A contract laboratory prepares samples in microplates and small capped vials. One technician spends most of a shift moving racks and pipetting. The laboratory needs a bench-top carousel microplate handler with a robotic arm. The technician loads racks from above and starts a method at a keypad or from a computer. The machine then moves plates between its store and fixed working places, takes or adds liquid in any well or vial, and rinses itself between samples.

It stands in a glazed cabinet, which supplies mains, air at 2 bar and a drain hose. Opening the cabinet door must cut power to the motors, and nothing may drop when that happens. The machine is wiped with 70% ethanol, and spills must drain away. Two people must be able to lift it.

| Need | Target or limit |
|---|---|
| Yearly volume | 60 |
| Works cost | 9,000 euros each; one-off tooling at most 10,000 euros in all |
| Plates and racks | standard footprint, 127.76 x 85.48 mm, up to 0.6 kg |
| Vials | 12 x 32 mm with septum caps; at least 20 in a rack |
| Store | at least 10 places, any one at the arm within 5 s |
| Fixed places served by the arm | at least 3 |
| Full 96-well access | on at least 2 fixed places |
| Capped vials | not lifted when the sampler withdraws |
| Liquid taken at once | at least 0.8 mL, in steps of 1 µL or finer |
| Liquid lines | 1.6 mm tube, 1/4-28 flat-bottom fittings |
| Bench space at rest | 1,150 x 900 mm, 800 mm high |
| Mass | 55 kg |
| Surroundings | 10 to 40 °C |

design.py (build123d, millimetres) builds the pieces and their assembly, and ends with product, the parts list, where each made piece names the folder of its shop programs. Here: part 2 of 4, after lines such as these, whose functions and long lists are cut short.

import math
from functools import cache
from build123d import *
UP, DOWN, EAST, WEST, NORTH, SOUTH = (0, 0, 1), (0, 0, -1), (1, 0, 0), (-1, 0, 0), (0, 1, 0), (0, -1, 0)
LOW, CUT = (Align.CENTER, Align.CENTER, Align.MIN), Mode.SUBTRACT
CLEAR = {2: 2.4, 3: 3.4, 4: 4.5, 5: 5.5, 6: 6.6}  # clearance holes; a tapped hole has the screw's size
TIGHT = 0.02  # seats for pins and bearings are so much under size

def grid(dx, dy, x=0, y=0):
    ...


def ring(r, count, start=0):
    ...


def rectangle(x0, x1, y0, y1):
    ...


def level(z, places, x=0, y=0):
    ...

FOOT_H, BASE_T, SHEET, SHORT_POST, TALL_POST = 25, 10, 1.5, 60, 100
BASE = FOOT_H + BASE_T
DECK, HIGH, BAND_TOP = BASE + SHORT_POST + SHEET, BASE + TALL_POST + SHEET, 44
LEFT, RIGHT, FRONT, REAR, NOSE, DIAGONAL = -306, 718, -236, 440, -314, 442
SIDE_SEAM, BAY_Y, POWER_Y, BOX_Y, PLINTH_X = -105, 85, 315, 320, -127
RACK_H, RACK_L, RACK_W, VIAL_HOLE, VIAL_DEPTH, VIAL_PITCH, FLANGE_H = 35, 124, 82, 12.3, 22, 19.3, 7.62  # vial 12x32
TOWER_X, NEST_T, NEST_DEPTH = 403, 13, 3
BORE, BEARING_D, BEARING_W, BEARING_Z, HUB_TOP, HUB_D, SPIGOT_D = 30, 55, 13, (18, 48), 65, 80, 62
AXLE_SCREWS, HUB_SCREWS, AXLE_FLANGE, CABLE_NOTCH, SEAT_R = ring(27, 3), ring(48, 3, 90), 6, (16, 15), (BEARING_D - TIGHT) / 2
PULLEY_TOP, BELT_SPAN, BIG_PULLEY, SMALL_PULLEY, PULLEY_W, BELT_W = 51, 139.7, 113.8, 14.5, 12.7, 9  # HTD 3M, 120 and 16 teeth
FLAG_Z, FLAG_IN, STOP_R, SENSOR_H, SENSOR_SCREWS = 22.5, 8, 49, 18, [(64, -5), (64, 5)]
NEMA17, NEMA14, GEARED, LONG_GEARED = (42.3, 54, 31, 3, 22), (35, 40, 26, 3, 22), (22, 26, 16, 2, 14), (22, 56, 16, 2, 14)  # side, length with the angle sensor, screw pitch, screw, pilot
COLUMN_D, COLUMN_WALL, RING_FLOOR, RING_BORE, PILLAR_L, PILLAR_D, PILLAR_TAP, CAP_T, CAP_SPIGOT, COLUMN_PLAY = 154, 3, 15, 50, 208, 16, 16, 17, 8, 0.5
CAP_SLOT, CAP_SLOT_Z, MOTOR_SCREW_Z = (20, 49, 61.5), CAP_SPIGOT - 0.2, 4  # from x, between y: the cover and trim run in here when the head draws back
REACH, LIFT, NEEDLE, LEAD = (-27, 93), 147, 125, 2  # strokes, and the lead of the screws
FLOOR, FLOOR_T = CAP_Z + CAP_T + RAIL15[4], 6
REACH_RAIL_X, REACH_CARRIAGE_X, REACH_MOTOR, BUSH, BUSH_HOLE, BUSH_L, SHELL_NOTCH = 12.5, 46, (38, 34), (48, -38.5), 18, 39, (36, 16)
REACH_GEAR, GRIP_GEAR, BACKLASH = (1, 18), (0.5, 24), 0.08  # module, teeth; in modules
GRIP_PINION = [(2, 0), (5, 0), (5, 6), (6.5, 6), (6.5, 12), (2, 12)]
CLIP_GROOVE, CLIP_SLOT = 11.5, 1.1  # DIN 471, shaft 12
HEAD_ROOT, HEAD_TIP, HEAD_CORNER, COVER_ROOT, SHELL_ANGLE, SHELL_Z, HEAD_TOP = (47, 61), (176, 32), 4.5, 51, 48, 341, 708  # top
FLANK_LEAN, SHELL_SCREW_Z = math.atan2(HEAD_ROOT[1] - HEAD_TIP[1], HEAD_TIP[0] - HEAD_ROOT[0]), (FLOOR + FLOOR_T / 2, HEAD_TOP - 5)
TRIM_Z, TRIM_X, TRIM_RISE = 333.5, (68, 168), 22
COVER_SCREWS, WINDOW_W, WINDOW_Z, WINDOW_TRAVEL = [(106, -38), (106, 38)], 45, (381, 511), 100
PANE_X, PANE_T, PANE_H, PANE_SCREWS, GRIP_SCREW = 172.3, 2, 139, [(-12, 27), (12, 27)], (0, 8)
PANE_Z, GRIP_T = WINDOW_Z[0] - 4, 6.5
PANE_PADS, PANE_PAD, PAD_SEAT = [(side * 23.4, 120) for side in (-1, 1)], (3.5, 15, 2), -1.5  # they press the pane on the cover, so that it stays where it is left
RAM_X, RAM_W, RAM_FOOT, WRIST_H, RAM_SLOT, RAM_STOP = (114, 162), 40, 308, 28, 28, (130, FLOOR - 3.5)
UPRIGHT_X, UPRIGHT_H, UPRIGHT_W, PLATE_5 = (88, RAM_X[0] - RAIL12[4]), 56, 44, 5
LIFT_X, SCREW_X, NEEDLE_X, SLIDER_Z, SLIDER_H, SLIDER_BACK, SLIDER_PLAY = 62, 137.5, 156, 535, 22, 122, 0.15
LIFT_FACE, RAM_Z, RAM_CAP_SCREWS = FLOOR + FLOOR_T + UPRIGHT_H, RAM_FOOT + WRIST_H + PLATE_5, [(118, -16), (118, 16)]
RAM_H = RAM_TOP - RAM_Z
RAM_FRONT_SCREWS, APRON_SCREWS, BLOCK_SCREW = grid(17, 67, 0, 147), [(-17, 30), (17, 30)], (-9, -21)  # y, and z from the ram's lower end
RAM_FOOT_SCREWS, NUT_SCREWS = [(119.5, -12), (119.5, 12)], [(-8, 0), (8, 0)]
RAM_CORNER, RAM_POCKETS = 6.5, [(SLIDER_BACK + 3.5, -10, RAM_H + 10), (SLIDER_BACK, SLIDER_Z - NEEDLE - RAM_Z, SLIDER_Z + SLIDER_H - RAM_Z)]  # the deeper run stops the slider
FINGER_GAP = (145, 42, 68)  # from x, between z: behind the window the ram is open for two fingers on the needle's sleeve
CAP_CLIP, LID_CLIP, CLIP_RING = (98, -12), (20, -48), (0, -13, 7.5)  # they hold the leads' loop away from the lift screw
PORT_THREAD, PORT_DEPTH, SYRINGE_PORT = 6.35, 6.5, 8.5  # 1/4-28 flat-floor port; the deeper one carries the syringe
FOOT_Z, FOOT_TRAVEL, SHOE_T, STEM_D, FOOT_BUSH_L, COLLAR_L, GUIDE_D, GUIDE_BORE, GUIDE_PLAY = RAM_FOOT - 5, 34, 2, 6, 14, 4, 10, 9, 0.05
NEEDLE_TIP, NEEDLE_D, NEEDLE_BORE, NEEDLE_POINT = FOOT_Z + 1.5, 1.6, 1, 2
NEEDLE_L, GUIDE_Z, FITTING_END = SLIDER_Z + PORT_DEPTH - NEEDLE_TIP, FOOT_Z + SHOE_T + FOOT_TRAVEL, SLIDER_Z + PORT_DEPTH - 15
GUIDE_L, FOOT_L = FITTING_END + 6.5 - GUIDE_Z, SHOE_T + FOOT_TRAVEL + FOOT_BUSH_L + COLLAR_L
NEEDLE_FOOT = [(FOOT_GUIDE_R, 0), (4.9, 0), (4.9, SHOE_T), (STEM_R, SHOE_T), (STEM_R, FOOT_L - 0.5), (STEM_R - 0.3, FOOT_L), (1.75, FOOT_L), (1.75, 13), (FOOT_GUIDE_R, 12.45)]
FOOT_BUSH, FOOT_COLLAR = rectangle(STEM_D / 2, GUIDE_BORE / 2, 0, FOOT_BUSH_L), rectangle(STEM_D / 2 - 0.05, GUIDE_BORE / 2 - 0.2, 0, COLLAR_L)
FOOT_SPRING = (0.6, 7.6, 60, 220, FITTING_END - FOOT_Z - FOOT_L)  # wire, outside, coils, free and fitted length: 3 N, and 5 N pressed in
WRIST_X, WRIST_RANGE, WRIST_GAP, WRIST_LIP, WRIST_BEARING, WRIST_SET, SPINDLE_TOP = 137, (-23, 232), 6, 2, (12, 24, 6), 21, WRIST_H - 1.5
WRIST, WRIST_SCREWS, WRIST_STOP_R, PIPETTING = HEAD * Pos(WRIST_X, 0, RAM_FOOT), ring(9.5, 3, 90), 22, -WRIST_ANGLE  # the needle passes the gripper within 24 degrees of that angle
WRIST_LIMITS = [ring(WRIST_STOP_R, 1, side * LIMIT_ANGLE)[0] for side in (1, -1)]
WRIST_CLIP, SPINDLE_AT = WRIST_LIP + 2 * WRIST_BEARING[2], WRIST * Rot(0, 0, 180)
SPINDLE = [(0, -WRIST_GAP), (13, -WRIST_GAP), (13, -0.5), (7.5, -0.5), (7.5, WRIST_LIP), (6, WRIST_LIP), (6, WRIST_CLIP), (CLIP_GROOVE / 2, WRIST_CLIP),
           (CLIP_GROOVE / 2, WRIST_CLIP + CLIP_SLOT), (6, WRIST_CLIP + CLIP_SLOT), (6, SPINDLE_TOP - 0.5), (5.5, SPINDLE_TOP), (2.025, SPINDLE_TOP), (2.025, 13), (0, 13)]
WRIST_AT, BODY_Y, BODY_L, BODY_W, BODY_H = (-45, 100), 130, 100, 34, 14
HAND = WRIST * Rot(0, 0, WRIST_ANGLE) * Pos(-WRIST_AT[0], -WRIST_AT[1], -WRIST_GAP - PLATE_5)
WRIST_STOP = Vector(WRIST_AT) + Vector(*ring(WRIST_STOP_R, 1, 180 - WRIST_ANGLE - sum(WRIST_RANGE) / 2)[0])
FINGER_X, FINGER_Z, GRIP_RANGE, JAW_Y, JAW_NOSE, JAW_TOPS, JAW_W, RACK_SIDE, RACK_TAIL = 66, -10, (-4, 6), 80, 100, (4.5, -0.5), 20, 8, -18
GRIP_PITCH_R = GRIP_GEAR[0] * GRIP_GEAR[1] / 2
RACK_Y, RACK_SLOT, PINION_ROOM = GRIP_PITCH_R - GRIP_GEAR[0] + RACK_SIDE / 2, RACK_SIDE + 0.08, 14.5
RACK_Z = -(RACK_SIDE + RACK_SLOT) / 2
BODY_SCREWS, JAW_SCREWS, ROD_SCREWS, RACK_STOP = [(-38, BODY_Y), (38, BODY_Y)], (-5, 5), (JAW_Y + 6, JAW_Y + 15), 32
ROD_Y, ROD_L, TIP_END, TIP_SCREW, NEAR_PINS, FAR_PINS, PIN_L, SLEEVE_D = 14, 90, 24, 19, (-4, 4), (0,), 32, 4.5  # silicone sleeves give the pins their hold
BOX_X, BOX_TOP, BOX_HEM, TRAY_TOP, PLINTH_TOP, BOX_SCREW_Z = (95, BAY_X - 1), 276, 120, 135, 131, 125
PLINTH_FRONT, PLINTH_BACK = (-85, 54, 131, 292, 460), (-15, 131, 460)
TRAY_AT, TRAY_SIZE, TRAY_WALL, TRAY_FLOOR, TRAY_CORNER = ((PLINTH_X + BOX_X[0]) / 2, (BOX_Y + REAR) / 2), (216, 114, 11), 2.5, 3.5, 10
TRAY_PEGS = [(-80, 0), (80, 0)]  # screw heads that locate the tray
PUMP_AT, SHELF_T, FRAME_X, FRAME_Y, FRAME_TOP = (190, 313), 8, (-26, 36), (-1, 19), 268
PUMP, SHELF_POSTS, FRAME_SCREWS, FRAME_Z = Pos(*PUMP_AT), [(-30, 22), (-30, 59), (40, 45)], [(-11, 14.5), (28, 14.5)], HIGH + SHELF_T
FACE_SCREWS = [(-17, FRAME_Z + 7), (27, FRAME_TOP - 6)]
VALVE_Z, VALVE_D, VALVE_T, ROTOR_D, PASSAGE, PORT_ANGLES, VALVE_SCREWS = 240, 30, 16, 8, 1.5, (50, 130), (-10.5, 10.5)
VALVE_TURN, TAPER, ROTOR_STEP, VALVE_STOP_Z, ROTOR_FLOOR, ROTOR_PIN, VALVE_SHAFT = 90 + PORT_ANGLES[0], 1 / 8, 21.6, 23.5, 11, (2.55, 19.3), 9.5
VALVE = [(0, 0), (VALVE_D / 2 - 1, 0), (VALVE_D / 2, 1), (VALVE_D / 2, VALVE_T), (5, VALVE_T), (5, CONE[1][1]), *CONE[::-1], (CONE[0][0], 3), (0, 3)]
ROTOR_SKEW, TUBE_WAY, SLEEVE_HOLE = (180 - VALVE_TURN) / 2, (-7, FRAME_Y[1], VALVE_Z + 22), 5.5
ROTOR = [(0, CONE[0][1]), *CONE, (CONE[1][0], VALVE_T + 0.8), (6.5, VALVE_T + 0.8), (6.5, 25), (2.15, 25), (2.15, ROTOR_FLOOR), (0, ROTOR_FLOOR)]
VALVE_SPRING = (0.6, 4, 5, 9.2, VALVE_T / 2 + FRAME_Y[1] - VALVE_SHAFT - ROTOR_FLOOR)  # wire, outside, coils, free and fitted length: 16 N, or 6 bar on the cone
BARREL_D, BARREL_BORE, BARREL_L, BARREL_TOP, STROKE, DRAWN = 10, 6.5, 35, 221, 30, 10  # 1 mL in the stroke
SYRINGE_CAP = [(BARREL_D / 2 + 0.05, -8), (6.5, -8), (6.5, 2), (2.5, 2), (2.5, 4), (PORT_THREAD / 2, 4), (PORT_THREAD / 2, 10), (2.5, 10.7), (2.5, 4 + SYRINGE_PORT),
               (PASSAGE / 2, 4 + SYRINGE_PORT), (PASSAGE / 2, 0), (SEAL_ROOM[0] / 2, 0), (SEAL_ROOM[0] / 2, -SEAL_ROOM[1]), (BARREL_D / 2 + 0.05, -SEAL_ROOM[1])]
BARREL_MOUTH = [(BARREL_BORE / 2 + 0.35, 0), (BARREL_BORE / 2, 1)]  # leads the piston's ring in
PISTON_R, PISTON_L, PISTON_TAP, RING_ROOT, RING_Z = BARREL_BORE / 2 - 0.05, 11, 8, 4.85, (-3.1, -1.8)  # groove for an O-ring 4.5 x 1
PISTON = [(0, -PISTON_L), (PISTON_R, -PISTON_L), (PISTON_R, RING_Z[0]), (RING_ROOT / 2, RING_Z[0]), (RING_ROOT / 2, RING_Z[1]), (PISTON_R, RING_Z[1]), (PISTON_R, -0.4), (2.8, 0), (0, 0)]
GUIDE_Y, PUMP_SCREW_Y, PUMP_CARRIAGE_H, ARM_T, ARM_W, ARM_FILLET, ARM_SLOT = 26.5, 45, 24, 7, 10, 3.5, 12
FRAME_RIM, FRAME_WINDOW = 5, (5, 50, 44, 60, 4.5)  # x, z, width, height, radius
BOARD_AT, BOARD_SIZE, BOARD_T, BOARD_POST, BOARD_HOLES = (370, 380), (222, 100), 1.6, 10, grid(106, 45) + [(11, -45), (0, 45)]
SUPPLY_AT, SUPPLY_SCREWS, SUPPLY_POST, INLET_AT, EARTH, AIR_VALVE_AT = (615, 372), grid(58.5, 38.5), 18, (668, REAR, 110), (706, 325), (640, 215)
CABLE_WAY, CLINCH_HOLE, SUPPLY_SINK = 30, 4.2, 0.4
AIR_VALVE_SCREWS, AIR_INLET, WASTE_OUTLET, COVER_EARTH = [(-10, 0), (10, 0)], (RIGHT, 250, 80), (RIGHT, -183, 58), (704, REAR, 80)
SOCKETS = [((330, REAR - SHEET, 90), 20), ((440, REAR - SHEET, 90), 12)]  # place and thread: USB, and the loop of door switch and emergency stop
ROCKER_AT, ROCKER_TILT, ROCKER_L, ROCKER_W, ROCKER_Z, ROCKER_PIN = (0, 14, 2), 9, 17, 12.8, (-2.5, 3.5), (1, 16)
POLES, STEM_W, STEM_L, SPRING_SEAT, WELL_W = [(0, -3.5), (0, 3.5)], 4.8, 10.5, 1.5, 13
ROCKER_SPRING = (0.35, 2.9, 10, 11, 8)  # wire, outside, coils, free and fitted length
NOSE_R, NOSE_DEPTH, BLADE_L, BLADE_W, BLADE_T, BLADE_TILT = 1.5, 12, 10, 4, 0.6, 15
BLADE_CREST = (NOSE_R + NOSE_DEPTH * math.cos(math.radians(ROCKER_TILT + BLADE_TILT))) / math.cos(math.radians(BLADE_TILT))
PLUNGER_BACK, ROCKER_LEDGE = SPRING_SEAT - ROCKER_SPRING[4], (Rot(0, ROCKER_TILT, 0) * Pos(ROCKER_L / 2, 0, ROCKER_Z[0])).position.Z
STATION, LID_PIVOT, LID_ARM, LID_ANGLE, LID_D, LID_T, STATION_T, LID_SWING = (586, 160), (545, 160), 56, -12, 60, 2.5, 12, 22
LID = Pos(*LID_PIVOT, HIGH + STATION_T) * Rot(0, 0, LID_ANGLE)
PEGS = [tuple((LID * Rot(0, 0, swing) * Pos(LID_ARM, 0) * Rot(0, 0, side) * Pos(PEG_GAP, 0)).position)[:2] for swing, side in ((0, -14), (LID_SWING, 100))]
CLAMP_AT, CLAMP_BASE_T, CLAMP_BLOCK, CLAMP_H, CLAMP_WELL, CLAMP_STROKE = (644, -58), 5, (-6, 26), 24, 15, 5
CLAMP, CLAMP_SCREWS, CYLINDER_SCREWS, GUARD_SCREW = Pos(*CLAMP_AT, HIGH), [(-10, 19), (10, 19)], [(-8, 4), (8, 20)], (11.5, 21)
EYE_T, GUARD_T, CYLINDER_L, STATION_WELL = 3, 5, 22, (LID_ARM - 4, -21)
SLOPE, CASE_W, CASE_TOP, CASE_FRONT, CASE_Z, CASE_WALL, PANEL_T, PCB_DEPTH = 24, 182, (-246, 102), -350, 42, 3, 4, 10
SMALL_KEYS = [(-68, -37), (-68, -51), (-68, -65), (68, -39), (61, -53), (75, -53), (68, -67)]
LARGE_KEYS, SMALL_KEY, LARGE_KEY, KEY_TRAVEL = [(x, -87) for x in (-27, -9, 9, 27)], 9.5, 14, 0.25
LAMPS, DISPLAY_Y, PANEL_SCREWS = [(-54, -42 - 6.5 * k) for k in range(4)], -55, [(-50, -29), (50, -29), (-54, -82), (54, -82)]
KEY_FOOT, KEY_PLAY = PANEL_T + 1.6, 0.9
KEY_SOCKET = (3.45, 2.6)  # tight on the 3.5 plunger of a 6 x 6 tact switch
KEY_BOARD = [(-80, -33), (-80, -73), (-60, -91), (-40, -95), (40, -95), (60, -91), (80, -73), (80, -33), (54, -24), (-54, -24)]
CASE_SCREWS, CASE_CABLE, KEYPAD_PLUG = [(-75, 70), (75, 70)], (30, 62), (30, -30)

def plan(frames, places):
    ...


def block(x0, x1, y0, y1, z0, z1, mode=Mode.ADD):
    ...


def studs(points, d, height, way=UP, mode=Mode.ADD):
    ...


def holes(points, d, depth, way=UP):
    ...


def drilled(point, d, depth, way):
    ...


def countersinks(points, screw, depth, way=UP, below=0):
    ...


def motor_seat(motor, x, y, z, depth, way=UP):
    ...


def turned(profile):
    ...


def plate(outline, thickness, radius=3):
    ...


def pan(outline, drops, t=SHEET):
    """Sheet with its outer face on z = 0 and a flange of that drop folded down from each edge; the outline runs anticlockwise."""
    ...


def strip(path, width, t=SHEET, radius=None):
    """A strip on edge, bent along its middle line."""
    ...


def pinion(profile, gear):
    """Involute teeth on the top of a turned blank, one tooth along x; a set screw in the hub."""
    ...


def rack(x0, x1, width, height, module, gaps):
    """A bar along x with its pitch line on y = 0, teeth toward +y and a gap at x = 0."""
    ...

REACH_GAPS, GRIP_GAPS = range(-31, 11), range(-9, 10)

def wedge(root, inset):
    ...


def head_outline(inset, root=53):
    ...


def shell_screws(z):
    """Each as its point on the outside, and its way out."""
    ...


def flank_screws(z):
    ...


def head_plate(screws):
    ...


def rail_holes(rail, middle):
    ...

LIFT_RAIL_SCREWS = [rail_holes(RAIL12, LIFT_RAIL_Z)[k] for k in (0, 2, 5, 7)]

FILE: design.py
def make_ram():
    with BuildPart() as part:
        block(*RAM_X, -RAM_W / 2, RAM_W / 2, 0, RAM_H)
        for back, z0, z1 in RAM_POCKETS:
            with BuildSketch(Plane.YZ.offset(back)):
                with Locations((0, (z0 + z1) / 2)):
                    RectangleRounded(RAM_SLOT, z1 - z0, RAM_CORNER)
            extrude(amount=50, mode=CUT)
        block(FINGER_GAP[0], RAM_X[1], -RAM_W, RAM_W, *FINGER_GAP[1:], CUT)
        holes([(RAM_X[1], y, z) for y, z in RAM_FRONT_SCREWS + APRON_SCREWS], 3, 10, EAST)
        holes([(RAM_X[0], 0, z - RAM_Z) for z in LIFT_RAIL_SCREWS], 3, 14, WEST)
        holes([(RAM_STOP[0], -RAM_W / 2, RAM_STOP[1] - RAM_Z)], 4, (RAM_W - RAM_SLOT) / 2, SOUTH)
        holes(level(RAM_H, RAM_CAP_SCREWS), 3, 11)
        holes(level(0, RAM_FOOT_SCREWS), 4, 10, DOWN)
    return part.part


def make_wrist_plate():
    with BuildPart() as part:
        add(plate(rectangle(*RAM_X, -RAM_W / 2, RAM_W / 2), PLATE_5, 1))
        motor_seat(GEARED, WRIST_X, 0, 0, PLATE_5, DOWN)
        holes(level(PLATE_5, RAM_FOOT_SCREWS), CLEAR[4], PLATE_5)
        with BuildSketch(), Locations((RAM_X[1], 0)):  # for the needle's sleeve
            SlotCenterToCenter(2 * (RAM_X[1] - NEEDLE_X), GUIDE_D + 1)
        extrude(amount=PLATE_5, mode=CUT)
    return part.part


WRIST_BORES = [(21, 0), (WRIST_BEARING[1] - TIGHT / 2, WRIST_LIP), (25, WRIST_CLIP)]  # diameter, floor


def make_wrist_block():
    with BuildPart() as part:
        block(*RAM_X, -RAM_W / 2, RAM_W / 2, 0, WRIST_H)
        for d, floor in WRIST_BORES:
            holes([(WRIST_X, 0, WRIST_H)], d, WRIST_H - floor)
        holes([(NEEDLE_X, 0, WRIST_H)], GUIDE_D, WRIST_H)  # guides the needle's sleeve
        for point in level(0, WRIST_LIMITS, WRIST_X):
            drilled(point, 4 - TIGHT, 7.5, DOWN)
        holes([(RAM_X[1], BLOCK_SCREW[0], RAM_Z + BLOCK_SCREW[1] - RAM_FOOT)], 3, 9, EAST)
        holes([(RAM_X[0], 0, WRIST_SET)], CLEAR[3], WRIST_X - RAM_X[0], WEST)  # for the set screw's key
        countersinks(level(0, RAM_FOOT_SCREWS), 4, WRIST_H, DOWN)
    return part.part


def make_wrist_spindle():
    with BuildPart() as part:
        add(turned(SPINDLE))
        holes(level(-WRIST_GAP, WRIST_SCREWS), 3, WRIST_GAP - 0.5, DOWN)
        holes([(6, 0, WRIST_SET)], 3, 6, EAST)
    return part.part


def ram_sheet(z0, z1, screws):
    with BuildPart() as part:
        add(plate(rectangle(-RAM_W / 2, RAM_W / 2, z0, z1), SHEET, 1))
        holes(level(SHEET, screws), CLEAR[3], SHEET)
    return part.part


def make_ram_front():
    return ram_sheet(FINGER_GAP[2], RAM_H, RAM_FRONT_SCREWS)


def make_ram_apron():
    return ram_sheet(RAM_FOOT - RAM_Z, FINGER_GAP[1], APRON_SCREWS + [BLOCK_SCREW])


def make_ram_cap():
    with BuildPart() as part:
        add(plate(rectangle(LIFT_X - 15, SCREW_X + 18.5, -RAM_W / 2, RAM_W / 2), PLATE_5))
        motor_seat(NEMA14, SCREW_X, 0, 0, PLATE_5, DOWN)
        holes(level(PLATE_5, RAM_CAP_SCREWS), CLEAR[3], PLATE_5)
        holes([(LIFT_X, 0, PLATE_5)], 9, PLATE_5)
        holes(level(PLATE_5, NUT_SCREWS, LIFT_X), 3, PLATE_5)
        holes(level(PLATE_5, [CAP_CLIP]), 4, PLATE_5)
    return part.part


def make_needle_slider():
    with BuildPart() as part:
        with BuildSketch(Plane.YZ.offset(SLIDER_BACK + SLIDER_PLAY / 2)):
            RectangleRounded(RAM_SLOT - SLIDER_PLAY, SLIDER_H, 7, align=(Align.CENTER, Align.MIN))
        extrude(amount=RAM_X[1] - SLIDER_BACK - SLIDER_PLAY)
        holes([(SCREW_X, 0, SLIDER_H)], 10.4, SLIDER_H)
        holes(level(SLIDER_H, NUT_SCREWS, SCREW_X), 3, 10)
        for z, way in ((SLIDER_H, UP), (0, DOWN)):  # tube and needle butt on the floors of two ports
            holes([(NEEDLE_X, 0, z)], PORT_THREAD, PORT_DEPTH, way)
        holes([(NEEDLE_X, 0, SLIDER_H)], NEEDLE_BORE, SLIDER_H)
    return part.part


NEEDLE_CONE = [(NEEDLE_BORE / 2 + 0.05, 0), (NEEDLE_D / 2, NEEDLE_POINT)]


def make_needle():
    return turned([(NEEDLE_BORE / 2, 0), *NEEDLE_CONE, (NEEDLE_D / 2, NEEDLE_L), (NEEDLE_BORE / 2, NEEDLE_L)])


def make_needle_sleeve():
    return tube(GUIDE_D - GUIDE_PLAY, GUIDE_BORE, GUIDE_L)


def make_needle_foot():
    return turned(NEEDLE_FOOT)


def make_foot_bush():
    return turned(FOOT_BUSH)


def make_foot_collar():
    return turned(FOOT_COLLAR)


def coil(wire, outside, coils, free, fitted):
    return tube(outside, outside - 2 * wire, fitted)


def make_foot_spring():
    return coil(*FOOT_SPRING)


def under_head():
    """All that lies below the head cover's lower edge, from its lowest point."""
    with BuildPart() as part:
        with BuildSketch(Plane.XZ):
            Polygon((0, 0), (0, -30), (200, -30), (200, TRIM_RISE), (TRIM_X[1], TRIM_RISE), (TRIM_X[0], 0), align=None)
        extrude(amount=90, both=True)
    return part.part


def make_head_shell():
    with BuildPart() as part:
        with BuildSketch(Plane.XZ.rotated((0, 0, SHELL_ANGLE))):
            Polygon(*rectangle(COLUMN_D / 2 - SHEET, COLUMN_D / 2, 0, HEAD_TOP - SHELL_Z), align=None)
        revolve(axis=Axis.Z, revolution_arc=360 - 2 * SHELL_ANGLE)
        for z in SHELL_SCREW_Z:
            for point, way in shell_screws(z - SHELL_Z):
                holes([point], CLEAR[3], 2 * SHEET, way)
        block(-COLUMN_D, 0, -SHELL_NOTCH[0] / 2, SHELL_NOTCH[0] / 2, 0, SHELL_NOTCH[1], CUT)  # for the rail and its carriage
    return part.part


def make_head_lid():
    with BuildPart() as part:
        add(head_plate(shell_screws(FLOOR_T / 2) + flank_screws(FLOOR_T / 2)))
        holes(level(FLOOR_T, [LID_CLIP]), 4, FLOOR_T)
    return part.part


def make_head_cover():
    with BuildPart() as part:
        add(strip(wedge(COVER_ROOT, SHEET / 2), HEAD_TOP - TRIM_Z, radius=HEAD_CORNER - SHEET / 2))
        add(under_head(), mode=CUT)
        with BuildSketch(Plane.YZ.offset(HEAD_TIP[0])) as opening:
            Polygon(*rectangle(-WINDOW_W / 2, WINDOW_W / 2, *[z - TRIM_Z for z in WINDOW_Z]), align=None)
            fillet(opening.vertices().group_by(Axis.Y)[-1], 5)
        extrude(amount=-SHEET, mode=CUT)
        for point, way in flank_screws(SHELL_SCREW_Z[1] - TRIM_Z):
            holes([point], CLEAR[3], SHEET, way)
    return part.part


def make_head_trim():
    height = FLOOR - TRIM_Z
    with BuildPart() as lip:  # locates the cover from inside
        extrude(head_outline(SHEET + 0.3, 85), TRIM_RISE + 5, UP)
        add(Pos(0, 0, 5) * under_head(), mode=Mode.INTERSECT)
    with BuildPart() as part:
        extrude(Pos(0, 0, -2) * head_outline(-2, TRIM_X[0]), TRIM_RISE + 5, UP)
        fillet(part.edges().group_by(Axis.Z)[0], 1.5)
        add(Pos(0, 0, -0.2) * under_head(), mode=Mode.INTERSECT)
        add(lip.part)
        extrude(Pos(0, 0, 0.5) * head_outline(4), TRIM_RISE + 5, UP, mode=CUT)
        holes([(0, 0, 50)], COLUMN_D + 3, 100)
        with BuildSketch():  # room for the cap when the head draws back
            with Locations((-REACH[0], 0)):
                Circle(COLUMN_D / 2 + 1)
            Rectangle(400, 2 * CAP_SLOT[1] + 1, mode=Mode.INTERSECT)
        extrude(amount=50, both=True, mode=CUT)
        block(100, RAM_X[1] + 5, -25.5, RAM_W / 2 + 1, -5, 1, CUT)
        studs(level(-1, COVER_SCREWS), 10, height + 1)
        holes(level(height, COVER_SCREWS), CLEAR[3], 30)
        holes(level(-2, COVER_SCREWS), 6.4, height - 2, DOWN)
    return part.part


def make_window_guide():  # inside the cover
    top, face = PANE_H + WINDOW_TRAVEL, HEAD_TIP[0] - SHEET - PANE_X
    with BuildPart() as part:
        block(-28.3, 28.3, 0, top + 8, -2.5, face)
        block(-21.5, 21.5, 0, top, -2.5, face, CUT)
        block(-25.3, 25.3, 0, top, -0.2, face, CUT)
        with Locations(*level(PAD_SEAT, PANE_PADS)):
            Box(3.8, PANE_PAD[1] + 0.4, PANE_PAD[2], align=LOW, mode=CUT)
    return part.part


def make_window():
    with BuildPart() as part:
        add(plate(rectangle(-25, 25, 0, PANE_H), PANE_T, 1))
        holes(level(PANE_T, PANE_SCREWS + [GRIP_SCREW]), CLEAR[3], PANE_T)
    return part.part


def make_window_plate():
    with BuildPart() as part:
        add(plate(rectangle(-20, 20, 1, 37), 3, 2))
        holes(level(3, PANE_SCREWS + [GRIP_SCREW]), 3, 3)
    return part.part


def make_window_grip():
    with BuildPart() as part:
        with BuildSketch(Plane.XY.offset(2)):
            with BuildLine():
                Polyline((-27.5, 12), (-27.5, 16), (27.5, 16), (27.5, 12))
                ThreePointArc((27.5, 12), (0, 2), (-27.5, 12))
            make_face()
        extrude(amount=GRIP_T - 2, dir=UP)
        fillet(part.edges().group_by(Axis.Z)[-1], 1)
        block(0.3 - WINDOW_W / 2, WINDOW_W / 2 - 0.3, WINDOW_Z[0] - PANE_Z, 16, 0, 2)
        holes(level(GRIP_T, [GRIP_SCREW]), CLEAR[3], GRIP_T)
    return part.part


# Gripper
def make_gripper_lid():
    x, y = BODY_L / 2, BODY_W / 2
    with BuildPart() as part:
        add(plate([(x, BODY_Y - y), (x, BODY_Y + y), (-62, BODY_Y + y), (-62, 94), (-54, 86), (-37, 86), (-33.5, 90), (-33.5, BODY_Y - y)], PLATE_5, 2))
        countersinks(level(0, plan([HAND.inverse() * SPINDLE_AT], WRIST_SCREWS)), 3, PLATE_5, DOWN)
        holes([WRIST_STOP + Vector(0, 0, PLATE_5)], 6 - TIGHT, PLATE_5)
        holes(level(PLATE_5, BODY_SCREWS), 3, PLATE_5)
        motor_seat(GEARED, 0, BODY_Y, 0, PLATE_5, DOWN)
        with BuildSketch():  # the racks' stop screws run in these
            with Locations(*[(side * (RACK_STOP + sum(GRIP_RANGE) / 2), BODY_Y - side * RACK_Y) for side in (-1, 1)]):
                SlotOverall(GRIP_RANGE[1] - GRIP_RANGE[0] + 5.5, 6.2)
        extrude(amount=PLATE_5, mode=CUT)
    return part.part


def make_gripper_body():
    with BuildPart() as part:
        block(-BODY_L / 2, BODY_L / 2, -BODY_W / 2, BODY_W / 2, -BODY_H, 0)
        for y in (-RACK_Y, RACK_Y):
            block(-BODY_L, BODY_L, y - RACK_SLOT / 2, y + RACK_SLOT / 2, -RACK_SLOT, 0, CUT)
        holes([(0, 0, 0)], PINION_ROOM, BODY_H - 1.2)
        countersinks(level(-BODY_H, BODY_SCREWS, 0, -BODY_Y), 3, BODY_H, DOWN)
    return part.part


def make_gripper_pinion():
    return pinion(GRIP_PINION, GRIP_GEAR)


def make_gripper_rack():
    with BuildPart() as part:
        add(rack(RACK_TAIL, FINGER_X + JAW_W / 2, RACK_SIDE, RACK_SIDE, GRIP_GEAR[0], GRIP_GAPS))
        holes([(x, GRIP_PITCH_R - RACK_Y, RACK_SIDE) for x in (RACK_STOP, *(FINGER_X + s for s in JAW_SCREWS))], 3, RACK_SIDE)
    return part.part


def jaw(rack_y, top):
    with BuildPart() as part:
        block(-JAW_W / 2, JAW_W / 2, JAW_Y, rack_y + RACK_SIDE / 2, -BODY_H, top)
        chamfer(part.edges().filter_by(Axis.Z).group_by(Axis.Y)[0], 4)
        block(-JAW_W, JAW_W, 0, JAW_NOSE, JAW_TOPS[1], 10, CUT)
        block(-JAW_W, JAW_W, rack_y - RACK_SIDE / 2, 200, RACK_Z, 10, CUT)
        countersinks([(x, rack_y, -BODY_H) for x in JAW_SCREWS], 3, BODY_H, DOWN)
        drilled((0, JAW_Y, FINGER_Z), 5.1, ROD_Y + ROD_L - JAW_Y + 1, SOUTH)
        holes(level(JAW_TOPS[1], [(0, y) for y in ROD_SCREWS]), 3, JAW_TOPS[1] - FINGER_Z - 0.5)
    return part.part


def make_near_jaw():
    return jaw(BODY_Y - RACK_Y, JAW_TOPS[0])


def make_far_jaw():
    return jaw(BODY_Y + RACK_Y, JAW_TOPS[1])


def tip(pins):
    with BuildPart() as part:
        add(Pos(0, 0, -6) * plate(rectangle(-5, 5, pins[0] - 4, TIP_END), 12, 2))
        drilled((0, TIP_END, 0), 5 - TIGHT, TIP_END - ROD_Y + 0.5, NORTH)
        holes([(0, y, 6) for y in pins], 3 - TIGHT, 12)
        holes([(0, TIP_SCREW, 6)], 3, 5.5)
    return part.part


def make_near_tip():
    return tip(NEAR_PINS)


def make_far_tip():
    return tip(FAR_PINS)


# Dispenser
CABLE_WAYS = [((TOWER_X, BOX_Y + SHEET, 65), SOUTH), ((BOX_X[1] - SHEET - 0.3, 355, 65), EAST)]


def make_plinth():
    x0, x1, y0, y1, wall = PLINTH_X + SHEET, BOX_X[1] - SHEET - 0.3, BOX_Y + SHEET, REAR - SHEET, PLINTH_TOP - BASE
    with BuildPart() as part:
        add(Rot(180, 0, 0) * pan(rectangle(x0 + 0.3, x1, -y1, -y0), [wall] * 4))
        holes(level(SHEET, plan([PUMP], SHELF_POSTS)), CLEAR[4], SHEET)
        holes(level(SHEET, BOARD_HOLES, *BOARD_AT), CLEAR[3], SHEET)
        holes([(x, y0, BOX_SCREW_Z - BASE) for x in PLINTH_FRONT], CLINCH_HOLE, SHEET, SOUTH)
        holes([(x, y1, BOX_SCREW_Z - BASE) for x in PLINTH_BACK], CLINCH_HOLE, SHEET, NORTH)
        for point, way in CABLE_WAYS:
            holes([Vector(point) - Vector(0, 0, BASE)], CABLE_WAY, SHEET, way)
        for point, d in SOCKETS:
            holes([Vector(point) - Vector(0, 0, BASE)], d + 0.4, SHEET, NORTH)
    return part.part


def make_tray_cover():
    drop = TRAY_TOP - BOX_HEM
    with BuildPart() as part:
        add(pan(rectangle(PLINTH_X, BOX_X[0] - 0.5, BOX_Y, REAR), [drop, 0, drop, drop]))
        holes([(x, BOX_Y, BOX_SCREW_Z - TRAY_TOP) for x in PLINTH_FRONT[:2]], CLEAR[3], SHEET, SOUTH)
        holes([(PLINTH_BACK[0], REAR, BOX_SCREW_Z - TRAY_TOP)], CLEAR[3], SHEET, NORTH)
        holes(level(0, TRAY_PEGS, *TRAY_AT), CLINCH_HOLE, SHEET)
    return part.part


def make_bottle_tray():
    length, width, height = TRAY_SIZE
    with BuildPart() as part:
        add(plate(rectangle(-length / 2, length / 2, -width / 2, width / 2), height, TRAY_CORNER))
        with BuildSketch(Plane.XY.offset(TRAY_FLOOR)):
            RectangleRounded(length - 2 * TRAY_WALL, width - 2 * TRAY_WALL, TRAY_CORNER - TRAY_WALL)
        extrude(amount=height, mode=CUT)
        holes(level(0, TRAY_PEGS), 6.5, 2, DOWN)
    return part.part


def make_dispenser_box():
    depth = REAR - BOX_Y
    with BuildPart() as part:
        add(Plane.XZ * pan(rectangle(*BOX_X, BOX_HEM, BOX_TOP), [0, depth, depth, depth]))
        block(BOX_X[0] - 1, BOX_X[0] + 2 * SHEET, -1, depth, 0, TRAY_TOP + 0.5, CUT)
        block(PUMP_AT[0] + FRAME_X[0] - 0.5, PUMP_AT[0] + FRAME_X[1] + 0.5, 0, SHEET, FRAME_Z - 0.5, FRAME_TOP + 0.5, CUT)
        holes([(x, 0, BOX_SCREW_Z) for x in PLINTH_FRONT[2:]], CLEAR[3], SHEET, SOUTH)
    return part.part


def make_dispenser_back():
    with BuildPart() as part:
        add(plate(rectangle(BOX_X[0] + 2, BOX_X[1] - 2, BOX_HEM, BOX_TOP - 2), SHEET, 2))
        holes([(x, BOX_SCREW_Z, SHEET) for x in PLINTH_BACK[1:]], CLEAR[3], SHEET)
        with BuildSketch():
            with Locations((BOARD_AT[0], 210)), GridLocations(12, 0, 12, 1):
                SlotOverall(80, 4, rotation=90)
        extrude(amount=SHEET, mode=CUT)
    return part.part


def make_pump_shelf():
    with BuildPart() as part:
        add(plate(rectangle(-38, 48, 9.5, 67), SHELF_T))
        holes(level(SHELF_T, SHELF_POSTS), CLEAR[4], SHELF_T)
        holes(level(SHELF_T, FRAME_SCREWS), CLEAR[3], SHELF_T)
        holes([(0, GUIDE_Y, SHELF_T)], 6 - TIGHT, SHELF_T)
        motor_seat(NEMA14, 0, PUMP_SCREW_Y, SHELF_T, SHELF_T)
    return part.part


def make_pump_frame():
    seat, valve_z, pitch = VALVE_T / 2, VALVE_Z - FRAME_Z, GEARED[2] / 2
    with BuildPart() as part:
        block(*FRAME_X, *FRAME_Y, 0, FRAME_TOP - FRAME_Z)
        block(FRAME_X[0] + FRAME_RIM, FRAME_X[1] - FRAME_RIM, FRAME_Y[0], seat, 0, FRAME_TOP, CUT)
        with BuildSketch(Plane.XZ):
            with Locations(FRAME_WINDOW[:2]):
                RectangleRounded(*FRAME_WINDOW[2:])
            Rectangle(ARM_SLOT, 60)
        extrude(amount=-FRAME_Y[1], mode=CUT)
        holes([(0, seat, valve_z)], GEARED[4] + 0.2, 11, SOUTH)
        countersinks([(x, seat, z) for x, z in grid(pitch, pitch, 0, valve_z)], 2, 11, SOUTH)
        holes([(x, seat, valve_z) for x in VALVE_SCREWS], 3, 11, SOUTH)
        holes([(TUBE_WAY[0], seat, TUBE_WAY[2] - FRAME_Z)], SLEEVE_HOLE, 11, SOUTH)
        holes([(0, VALVE_STOP_Z - seat, FRAME_TOP - FRAME_Z)], 3 - TIGHT, FRAME_TOP - VALVE_Z)  # for the rotor's stop
        holes(level(0, FRAME_SCREWS), 3, 12, DOWN)
        holes([(x, seat, z - FRAME_Z) for x, z in FACE_SCREWS], 3, 11, SOUTH)
    return part.part


def make_pump_carriage():
    with BuildPart() as part:
        block(-13, 13, FRAME_Y[1] + 2, PUMP_SCREW_Y + 13, 0, PUMP_CARRIAGE_H)
        block(-ARM_W / 2, ARM_W / 2, -6, FRAME_Y[1] + 2, 0, ARM_T)
        fillet(part.edges().filter_by(Axis.Z).group_by(Axis.Y)[1].group_by(SortBy.LENGTH)[0], ARM_FILLET)
        holes([(0, PUMP_SCREW_Y, PUMP_CARRIAGE_H)], 10.4, PUMP_CARRIAGE_H)
        holes(level(PUMP_CARRIAGE_H, NUT_SCREWS, 0, PUMP_SCREW_Y), 3, 10)
        holes([(0, GUIDE_Y, PUMP_CARRIAGE_H)], 6.1, PUMP_CARRIAGE_H)
        holes([(0, 0, ARM_T)], CLEAR[3], ARM_T)
    return part.part


def radial(angle):
    """A way out of the valve, whose own z points into the dispenser."""
    return Vector(math.cos(math.radians(angle)), -math.sin(math.radians(angle)), 0)


def make_valve_body():
    with BuildPart() as part:
        add(turned(VALVE))
        for way, depth in zip(map(radial, (-90, *PORT_ANGLES)), (SYRINGE_PORT, PORT_DEPTH, PORT_DEPTH)):  # syringe, inlet, and outlet
            mouth = way * VALVE_D / 2 + Vector(0, 0, VALVE_T / 2)
            holes([mouth], PORT_THREAD, depth, way)
            holes([mouth], PASSAGE, VALVE_D / 2, way)
        holes([(x, 0, VALVE_T) for x in VALVE_SCREWS], CLEAR[3], VALVE_T)
    return part.part


def make_valve_rotor():
    with BuildPart() as part:
        add(turned(ROTOR))
        for way in (radial(a + ROTOR_SKEW) for a in (-90, PORT_ANGLES[0])):
            holes([way * ROTOR_D + Vector(0, 0, VALVE_T / 2)], PASSAGE, ROTOR_D + 0.3, way)
        block(-10, 0, -10, 10, ROTOR_STEP, 30, CUT)  # its two faces meet the stop pin
        holes([(ROTOR_PIN[0], 7, ROTOR_PIN[1])], 2 - TIGHT, 14, NORTH)
    return part.part


def make_valve_spring():
    return coil(*VALVE_SPRING)


def make_syringe_cap():
    return turned(SYRINGE_CAP)


def make_syringe_barrel():
    return turned([*BARREL_MOUTH[::-1], (BARREL_D / 2, 0), (BARREL_D / 2, BARREL_L), (BARREL_BORE / 2, BARREL_L)])


def make_piston():
    with BuildPart() as part:
        add(turned(PISTON))
        holes([(0, 0, -PISTON_L)], 3, PISTON_TAP, DOWN)
    return part.part


def make_controller_board():
    with BuildPart() as part:
        Box(*BOARD_SIZE, BOARD_T, align=LOW)
        holes(level(BOARD_T, BOARD_HOLES), 3.2, BOARD_T)
    return part.part


# Stations
def make_station_plate():
    with BuildPart() as part:
        add(plate(rectangle(-52, 52, -50, 50), STATION_T, 2))
        with Locations((-STATION[0], -STATION[1])):
            holes(level(STATION_T, PEGS), CLEAR[4], STATION_T)
            holes(level(STATION_T, [LID_PIVOT]), 4, STATION_T)
            drilled(level(STATION_T, plan([LID], [STATION_WELL]))[0], 12, 7, UP)  # a dry mark under the lid, on which the needle's place is taught
    return part.part


def make_station_lid():
    with BuildPart() as part:
        with BuildSketch():
            SlotCenterPoint((LID_ARM / 4, 0), (0, 0), 20)
            with Locations((LID_ARM, 0)):
                Circle(LID_D / 2)
        extrude(amount=LID_T)
        holes([(0, 0, LID_T)], 5.3, LID_T)
    return part.part


def make_clamp_base():
    with BuildPart() as part:
        with BuildSketch():
            Circle(31)
            with Locations(Rot(0, 0, -115) * Pos(31, 0)):
                RectangleRounded(14, 8, 2)
        extrude(amount=CLAMP_BASE_T)
        holes(level(CLAMP_BASE_T, CLAMP_SCREWS), CLEAR[4], CLAMP_BASE_T)
    return part.part


def make_clamp_eye():
    with BuildPart() as part:
        with BuildSketch():
            Polygon(*rectangle(-15, 15, *CLAMP_BLOCK), align=None)
            Polygon(*rectangle(14, 36, -6, 0), align=None)
            with Locations((40, 0)):
                Circle(11)
                Circle(8.5, mode=CUT)
        extrude(amount=EYE_T)
        holes(level(EYE_T, CLAMP_SCREWS), CLEAR[4], EYE_T)
    return part.part


def make_clamp_block():
    with BuildPart() as part:
        add(plate(rectangle(-15, 15, *CLAMP_BLOCK), CLAMP_H, 2))
        with Locations((0, CLAMP_WELL, CLAMP_H)):  # vial 12x32
            CounterSinkHole(VIAL_HOLE / 2, VIAL_HOLE / 2 + 0.7, VIAL_DEPTH, 90)
        holes([(0, CLAMP_BLOCK[0], CLAMP_H / 2)], 8.5, CLAMP_WELL - CLAMP_BLOCK[0], SOUTH)
        holes([(x, CLAMP_BLOCK[0], z) for x, z in CYLINDER_SCREWS], 3, 11, SOUTH)
        holes(level(0, CLAMP_SCREWS), 4, 13, DOWN)
        holes(level(CLAMP_H, [GUARD_SCREW]), 3, 8)
    return part.part


def make_clamp_guard():
    with BuildPart() as part:
        add(plate(rectangle(-4.5, 52, -11, 11), GUARD_T, 4))
        holes([(0, 0, GUARD_T)], CLEAR[3], GUARD_T)
    return part.part


# Keypad
def panel_outline(grow=0):
    with BuildSketch() as face:
        with BuildLine():
            ThreePointArc((85, -31), (0, -15), (-85, -31))
            Line((-85, -31), (-84, -91))
            ThreePointArc((-84, -91), (0, -105), (84, -91))
            Line((84, -91), (85, -31))
        make_face()
        fillet(face.vertices().group_by(Axis.Y)[0], 20)
        fillet(face.vertices().group_by(Axis.Y)[-1], 2)
        if grow:
            offset(amount=grow)
    return face.sketch

def make_keypad_case():
    (y, z), wall, slope = CASE_TOP, CASE_WALL, Pos(0, *CASE_TOP) * Rot(SLOPE, 0, 0)
    side = lambda at, inset: (at, z - (y - at) * math.tan(math.radians(SLOPE)) - inset / math.cos(math.radians(SLOPE)))
    with BuildPart() as outer:
        with BuildSketch(Plane.YZ):
            Polygon((CASE_FRONT, CASE_Z), (FRONT, CASE_Z), (FRONT, DECK - 0.5), (y, DECK - 0.5), CASE_TOP, side(CASE_FRONT, 0), align=None)
        extrude(amount=CASE_W / 2, both=True)
        fillet(outer.edges().filter_by(lambda e: e.center().Y < y - 1), 2.5)
    with BuildPart() as part:
        add(outer.part)
        with BuildSketch(Plane.YZ):
            Polygon((CASE_FRONT + wall, CASE_Z + wall), (FRONT - wall, CASE_Z + wall), (FRONT - wall, DECK - 4), (y - 14, DECK - 4), side(CASE_FRONT + wall, wall), align=None)
        extrude(amount=CASE_W / 2 - wall, both=True, mode=CUT)
        extrude(slope * panel_outline(0.5), 6, slope.z_axis.direction, both=True, mode=CUT)
        with Locations(slope):
            studs(level(-PCB_DEPTH - BOARD_T, PANEL_SCREWS), 10, 50, DOWN)
            holes(level(-PCB_DEPTH - BOARD_T, PANEL_SCREWS), CLEAR[3], 5)
            holes(level(-15.5, PANEL_SCREWS), 6.4, 60)
        add(outer.part, mode=Mode.INTERSECT)
        studs([(x, FRONT, z) for x, z in CASE_SCREWS], 9, 11, SOUTH)
        holes([(x, FRONT, z) for x, z in CASE_SCREWS], 2.3, 9.5, NORTH)
        holes([(CASE_CABLE[0], FRONT, CASE_CABLE[1])], 14, wall, NORTH)
    return part.part


def make_keypad_panel():
    with BuildPart() as part:
        extrude(panel_outline(), PANEL_T, DOWN)
        for z, size in ((0, (93, 34)), (1 - PANEL_T, (76, 16))):
            with BuildSketch(Plane.XY.offset(z)):
                with Locations((0, DISPLAY_Y + 2 * (z == 0))):
                    Rectangle(*size)
        loft(mode=CUT)
        block(-38, 38, DISPLAY_Y - 8, DISPLAY_Y + 8, -PANEL_T, 0, CUT)
        holes(level(0, SMALL_KEYS), SMALL_KEY + KEY_PLAY, PANEL_T)
        holes(level(0, LARGE_KEYS), LARGE_KEY + KEY_PLAY, PANEL_T)
        for x, y in LAMPS:
            block(x - 2.55, x + 2.55, y - 1.3, y + 1.3, -PANEL_T, 0, CUT)
        studs(level(-PCB_DEPTH, PANEL_SCREWS), 7, PCB_DEPTH - PANEL_T)
        holes(level(-PCB_DEPTH, PANEL_SCREWS), 2.3, 8.5, DOWN)
    return part.part


def key(d):
    with BuildPart() as part:
        Cylinder(d / 2, KEY_FOOT + 1.5, align=LOW)
        fillet(part.edges().sort_by(Axis.Z)[-1], 1.4)
        Cylinder(d / 2 + 1, 1, align=LOW)
        holes([(0, 0, 0)], *KEY_SOCKET, DOWN)
    return part.part


def make_small_key():
    return key(SMALL_KEY)


def make_large_key():
    return key(LARGE_KEY)


def make_keypad_board():
    with BuildPart() as part:
        with BuildSketch():
            Polygon(*KEY_BOARD, align=None)
        extrude(amount=BOARD_T, dir=UP)
        holes(level(BOARD_T, PANEL_SCREWS), 3.2, BOARD_T)
    return part.part


# Bought parts
def socket(z, across, depth):
    with BuildPart() as room:
        with BuildSketch(Plane.XY.offset(z)):
            RegularPolygon(across / 2, 6, major_radius=False)
        extrude(amount=-depth)
    return room.part


@cache
def screw(kind, d, length):
    r, across = d / 2, {2: 3.8, 3: 5.5, 4: 7, 5: 8.5}.get(d)
    head = {"cap": lambda: [(r, 0), (across / 2, 0), (across / 2, d), (0, d)],
            "button": lambda: [(r, 0), (w := 0.95 * d if d < 6 else 5.25, 0), (w, 0.1 * d), (0.78 * w, 0.36 * d), (0.42 * w, 0.55 * d), (0, 0.55 * d)],
            "sunk": lambda: [(r, -0.62 * d), (1.12 * d, 0), (0, 0)],
            "set": lambda: [(r, 0), (0, 0)],
            "tapping": lambda: [(r, 0), (2.75, 0), (2.75, 1.3), (1.8, 2.4), (0, 2.4)]}[kind]()
    point = [(0.3, -length), (r, 2.3 - length)] if kind == "tapping" else [(0.78 * r, -length), (r, 0.12 * d - length)]
    return turned([(0, -length), *point, *head]) - socket(head[-1][1], d * (0.8 if kind == "cap" else 0.5 if kind == "set" else 0.62), 0.4 * d)


def dowel(d, length):
    return turned([(0, 0), (0.4 * d, 0), (d / 2, d / 10), (d / 2, length - d / 10), (0.4 * d, length), (0, length)])


def tube(outer, inner, height):
    return turned(rectangle(inner / 2, outer / 2, 0, height))


def nut(d, across, height):
    with BuildPart() as part:
        add(socket(height, across, height))
        Hole(d / 2)
    return part.part


def make_circlip():
    inner = CLIP_GROOVE / 2
    with BuildPart() as part:
        with BuildSketch():
            with Locations((0, 0.36)):
                Circle(inner + 1.44)
            with Locations((0, -6)):
                Rectangle(10, 4)
            Circle(inner, mode=CUT)
            Rectangle(3.3, 10, align=(Align.CENTER, Align.MAX), mode=CUT)
        extrude(amount=1)
    return part.part


def make_grommet(hole, bore, flange, lip):
    """It is pushed into a sheet below z = 0."""
    return turned([(bore / 2, lip), (flange / 2, lip), (flange / 2, 0), (hole / 2, 0), (hole / 2, -SHEET), (hole / 2 + 0.7, -SHEET), (hole / 2 - 0.5, -SHEET - lip), (bore / 2, -SHEET - lip)])


def make_sleeve(hole, length):
    """For a thick wall below z = 0."""
    return turned([(hole / 2 - 1, -length), (hole / 2, -length), (hole / 2, 0), (hole / 2 + 0.8, 0), (hole / 2 + 0.8, 1.5), (hole / 2 - 1, 1.5)])


def make_tag():
    with BuildPart() as part:
        with BuildSketch():
            SlotCenterPoint((0, 4), (0, 0), 8)
            Circle(2.15, mode=CUT)
        extrude(amount=0.8)
    return part.part


def make_post(d, height):
    with BuildPart() as part:
        with BuildSketch():
            RegularPolygon({3: 5.5, 4: 7}[d] / 2, 6, major_radius=False)
        extrude(amount=height)
        studs([(0, 0, 0)], d, 2 * d, DOWN)
        holes([(0, 0, height)], d, 3 * d - 1)
    return part.part


def make_foot():
    return turned([(2.7, 0), (2.7, -7), (5.5, -7), (5.5, -FOOT_H), (12.5, -FOOT_H), (15, 0)])


def make_motor(motor, shaft_d):
    side, length, pitch, thread, pilot = motor
    with BuildPart() as part:
        block(-side / 2, side / 2, -side / 2, side / 2, -length, 0)
        chamfer(part.edges().filter_by(Axis.Z), side / 9)
        studs([(0, 0, 0)], pilot, 1.5)
        holes([(0, 0, 1.5)], shaft_d + 0.1, 8.5)
        holes(level(0, grid(pitch / 2, pitch / 2)), thread, 4.5)
    return part.part


def make_shaft(d, length, flat=True):
    with BuildPart() as part:
        studs([(0, 0, -6.8)], d, length + 6.8)
        if flat:
            block(d / 2 - 0.5, d, -d, d, max(length - 15, 2), length, CUT)
    return part.part


def make_lead_nut():  # Tr8 x 2
    with BuildPart() as part:
        add(turned([(4, 0), (11, 0), (11, 3.5), (5.1, 3.5), (5.1, 15), (4, 15)]))
        holes(level(3.5, ring(8, 4)), 3.5, 3.5)
    return part.part


def make_pulley(d, bore, boss, boss_h, set_screw):
    """Its far flange lies on z = 0, its boss below."""
    r, flange = d / 2, d / 2 + 1.75
    with BuildPart() as part:
        add(turned([(bore / 2, 0), (bore / 2, -PULLEY_W - boss_h), (boss / 2, -PULLEY_W - boss_h), (boss / 2, -PULLEY_W), (flange, -PULLEY_W), (flange, 1.2 - PULLEY_W),
                    (r, 1.2 - PULLEY_W), (r, -1.2), (flange, -1.2), (flange, 0)]))
        holes([(boss / 2, 0, -PULLEY_W - boss_h / 2)], set_screw, boss / 2, EAST)
    return part.part


def make_belt():
    lean = math.acos((BIG_PULLEY - SMALL_PULLEY) / 2 / BELT_SPAN)
    with BuildPart() as part:
        with BuildSketch():
            for back, mode in ((1.2, Mode.ADD), (0, CUT)):
                big, small = BIG_PULLEY / 2 + back, SMALL_PULLEY / 2 + back
                a, b = [[(x + r * math.cos(lean), side * r * math.sin(lean)) for side in (1, -1)] for x, r in ((0, big), (BELT_SPAN, small))]
                with BuildLine():
                    ThreePointArc(a[0], (-big, 0), a[1])
                    Line(a[1], b[1])
                    ThreePointArc(b[1], (BELT_SPAN + small, 0), b[0])
                    Line(b[0], a[0])
                make_face(mode=mode)
        extrude(amount=BELT_W / 2, both=True)
    return part.part


def make_lock_nut():  # for a face spanner, as it lies inside the hub
    with BuildPart() as part:
        add(turned([(BORE / 2, 0), (19, 0), (25, 2), (25, 7), (BORE / 2, 7)]))
        holes(level(7, ring(20, 4)), 4.2, 4)
    return part.part


def make_sensor():
    with BuildPart() as part:
        block(41, 72, -9, 9, 0, SENSOR_H)
        holes(level(SENSOR_H, SENSOR_SCREWS), 3.2, SENSOR_H)
    return part.part


def make_rail(rail):
    length, width, height = rail[:3]
    with BuildPart() as part:
        Box(length, width, height, align=LOW)
        with Locations((0, -width / 2, 0.63 * height), (0, width / 2, 0.63 * height)):
            Box(length, 2, 2, mode=CUT)
        with Locations(*[(x, 0, height) for x in rail_holes(rail, 0)]):
            CounterBoreHole(1.75, 3, 4.5)
    return part.part


def make_carriage(rail):
    _, width, height, _, top, wide, length, pitch = rail
    with BuildPart() as part:
        block(-length / 2, length / 2, -wide / 2, wide / 2, top / 4, top)
        block(-length, length, -width / 2 - 0.1, width / 2 + 0.1, 0, height + 0.1, CUT)
        with Locations((0, -width / 2, 0.63 * height), (0, width / 2, 0.63 * height)):
            Box(length, 1.8, 1.8)
        holes(level(top, grid(pitch / 2, pitch / 2)), 3, top / 4 + 0.25)
    return part.part


def make_fitting(head):  # 1/4-28, its ferrule on z = 0
    return turned([(0.8, 0), (2.4, 0), (2.4, 1.8), (PORT_THREAD / 2, 1.8), (PORT_THREAD / 2, 8), (head / 2, 8), (head / 2, 15), (0.8, 15)])


def make_barb():  # M5, for a hose of 4 bore
    return turned([(1.5, -4), (2.5, -4), (2.5, 0), (4, 0), (4, 3), (2, 3), (2, 6), (2.4, 6), (1.8, 11), (1.5, 11)])


def make_bulkhead(d, bore, inside, outside):
    return turned([(bore / 2, -inside), (d / 2, -inside), (d / 2, 0), (d / 2 + 2, 0), (d / 2 + 2, outside), (bore / 2, outside)])


def make_socket(d, mouth):
    with BuildPart() as part:
        add(make_bulkhead(d, 0, 16, 3))
        holes([(0, 0, 3)], mouth, 9)
    return part.part


def make_clip():
    with BuildPart() as part:
        block(-5, 5, CLIP_RING[1], 5, 0, 2.5)
        with Locations(Pos(CLIP_RING) * Rot(0, 90, 0)):
            Cylinder(7.3, 10)
            Cylinder(6, 10, mode=CUT)
        holes([(0, 0, 2.5)], CLEAR[4], 2.5)
    return part.part


def make_liner():
    width, height = CABLE_NOTCH
    with BuildPart() as part:
        block(-18, -8, -width / 2, width / 2, 0, height)
        block(-18, -8, 1 - width / 2, width / 2 - 1, 0, height - 1, CUT)
    return part.part


def make_filter():
    return turned([(0, 0), (2, 0), (2, 4), (5.5, 4), (5.5, 10), (4.5, 10), (4.5, 28), (5.5, 28), (5.5, 34), (3, 34), (3, 42), (0, 42)])


def make_supply():
    with BuildPart() as part:
        Box(159, 97, 30, align=LOW)
        block(62.5, 80, -50, 50, 16, 30, CUT)
        holes(level(0, SUPPLY_SCREWS), 3, 3, DOWN)
    return part.part


def blade_room(depth):
    """One pole's pocket; its floor falls both ways from a crest so far below the rocker's pivot."""
    ends = depth + BLADE_L / 2 * math.tan(math.radians(BLADE_TILT))
    with BuildPart() as room:
        with BuildSketch(Plane.XZ):
            Polygon((0, -depth), (BLADE_L / 2, -ends), (BLADE_L / 2, 0), (-BLADE_L / 2, 0), (-BLADE_L / 2, -ends), align=None)
        extrude(amount=BLADE_W / 2, both=True)
    return room.part


def make_inlet():
    with BuildPart() as part:
        Box(31, 51.5, 3, align=LOW)
        block(-13.4, 13.4, -23.4, 23.4, -24, 0)
        for side in (-1, 1):  # barbs behind the panel
            block(*sorted((side * 13, side * 14.3)), -5, 5, -4, -SHEET - 0.05)
        block(-12, 12, -21.5, -5.5, -14, 3, CUT)
        with Locations(ROCKER_AT):  # the rocker's well, whose floor stops it, and the contact chamber
            block(-10, 10, -WELL_W / 2, WELL_W / 2, ROCKER_LEDGE, ROCKER_Z[1], CUT)
            block(-BLADE_L / 2, BLADE_L / 2, -WELL_W / 2, WELL_W / 2, -STEM_L - 0.5, 0, CUT)
            Cylinder(ROCKER_PIN[0] / 2 + 0.05, ROCKER_PIN[1] + 0.4, rotation=(90, 0, 0), mode=CUT)
            with Locations(*POLES):
                add(blade_room(BLADE_CREST + BLADE_T), mode=CUT)
        studs([(-7, -12, -14), (7, -12, -14), (0, -16, -14)], 3, 13)
    return part.part


def make_rocker():
    with BuildPart() as part:
        block(-ROCKER_L / 2, ROCKER_L / 2, -ROCKER_W / 2, ROCKER_W / 2, *ROCKER_Z)
        block(-STEM_W / 2, STEM_W / 2, -ROCKER_W / 2, ROCKER_W / 2, -STEM_L, 0)  # stem, pivot pins and the plungers' bores
        Cylinder(ROCKER_PIN[0] / 2, ROCKER_PIN[1], rotation=(90, 0, 0))
        holes(level(-STEM_L, POLES), 2 * NOSE_R + 0.1, STEM_L + SPRING_SEAT, DOWN)
    return part.part


def make_rocker_spring():
    return coil(*ROCKER_SPRING)


def make_rocker_plunger():
    with BuildPart() as part:
        studs([(0, 0, -NOSE_R)], 2 * NOSE_R, NOSE_R + NOSE_DEPTH + PLUNGER_BACK)
        fillet(part.edges().sort_by(Axis.Z)[0], NOSE_R)
    return part.part


def make_contact_blade():
    with BuildPart() as part:
        add(blade_room(BLADE_CREST + BLADE_T))
        add(blade_room(BLADE_CREST), mode=CUT)
    return part.part


def make_air_valve():
    with BuildPart() as part:
        block(-16, 30, -7.5, 7.5, 0, 18)
        holes(level(18, AIR_VALVE_SCREWS), 3.2, 18)
    return part.part
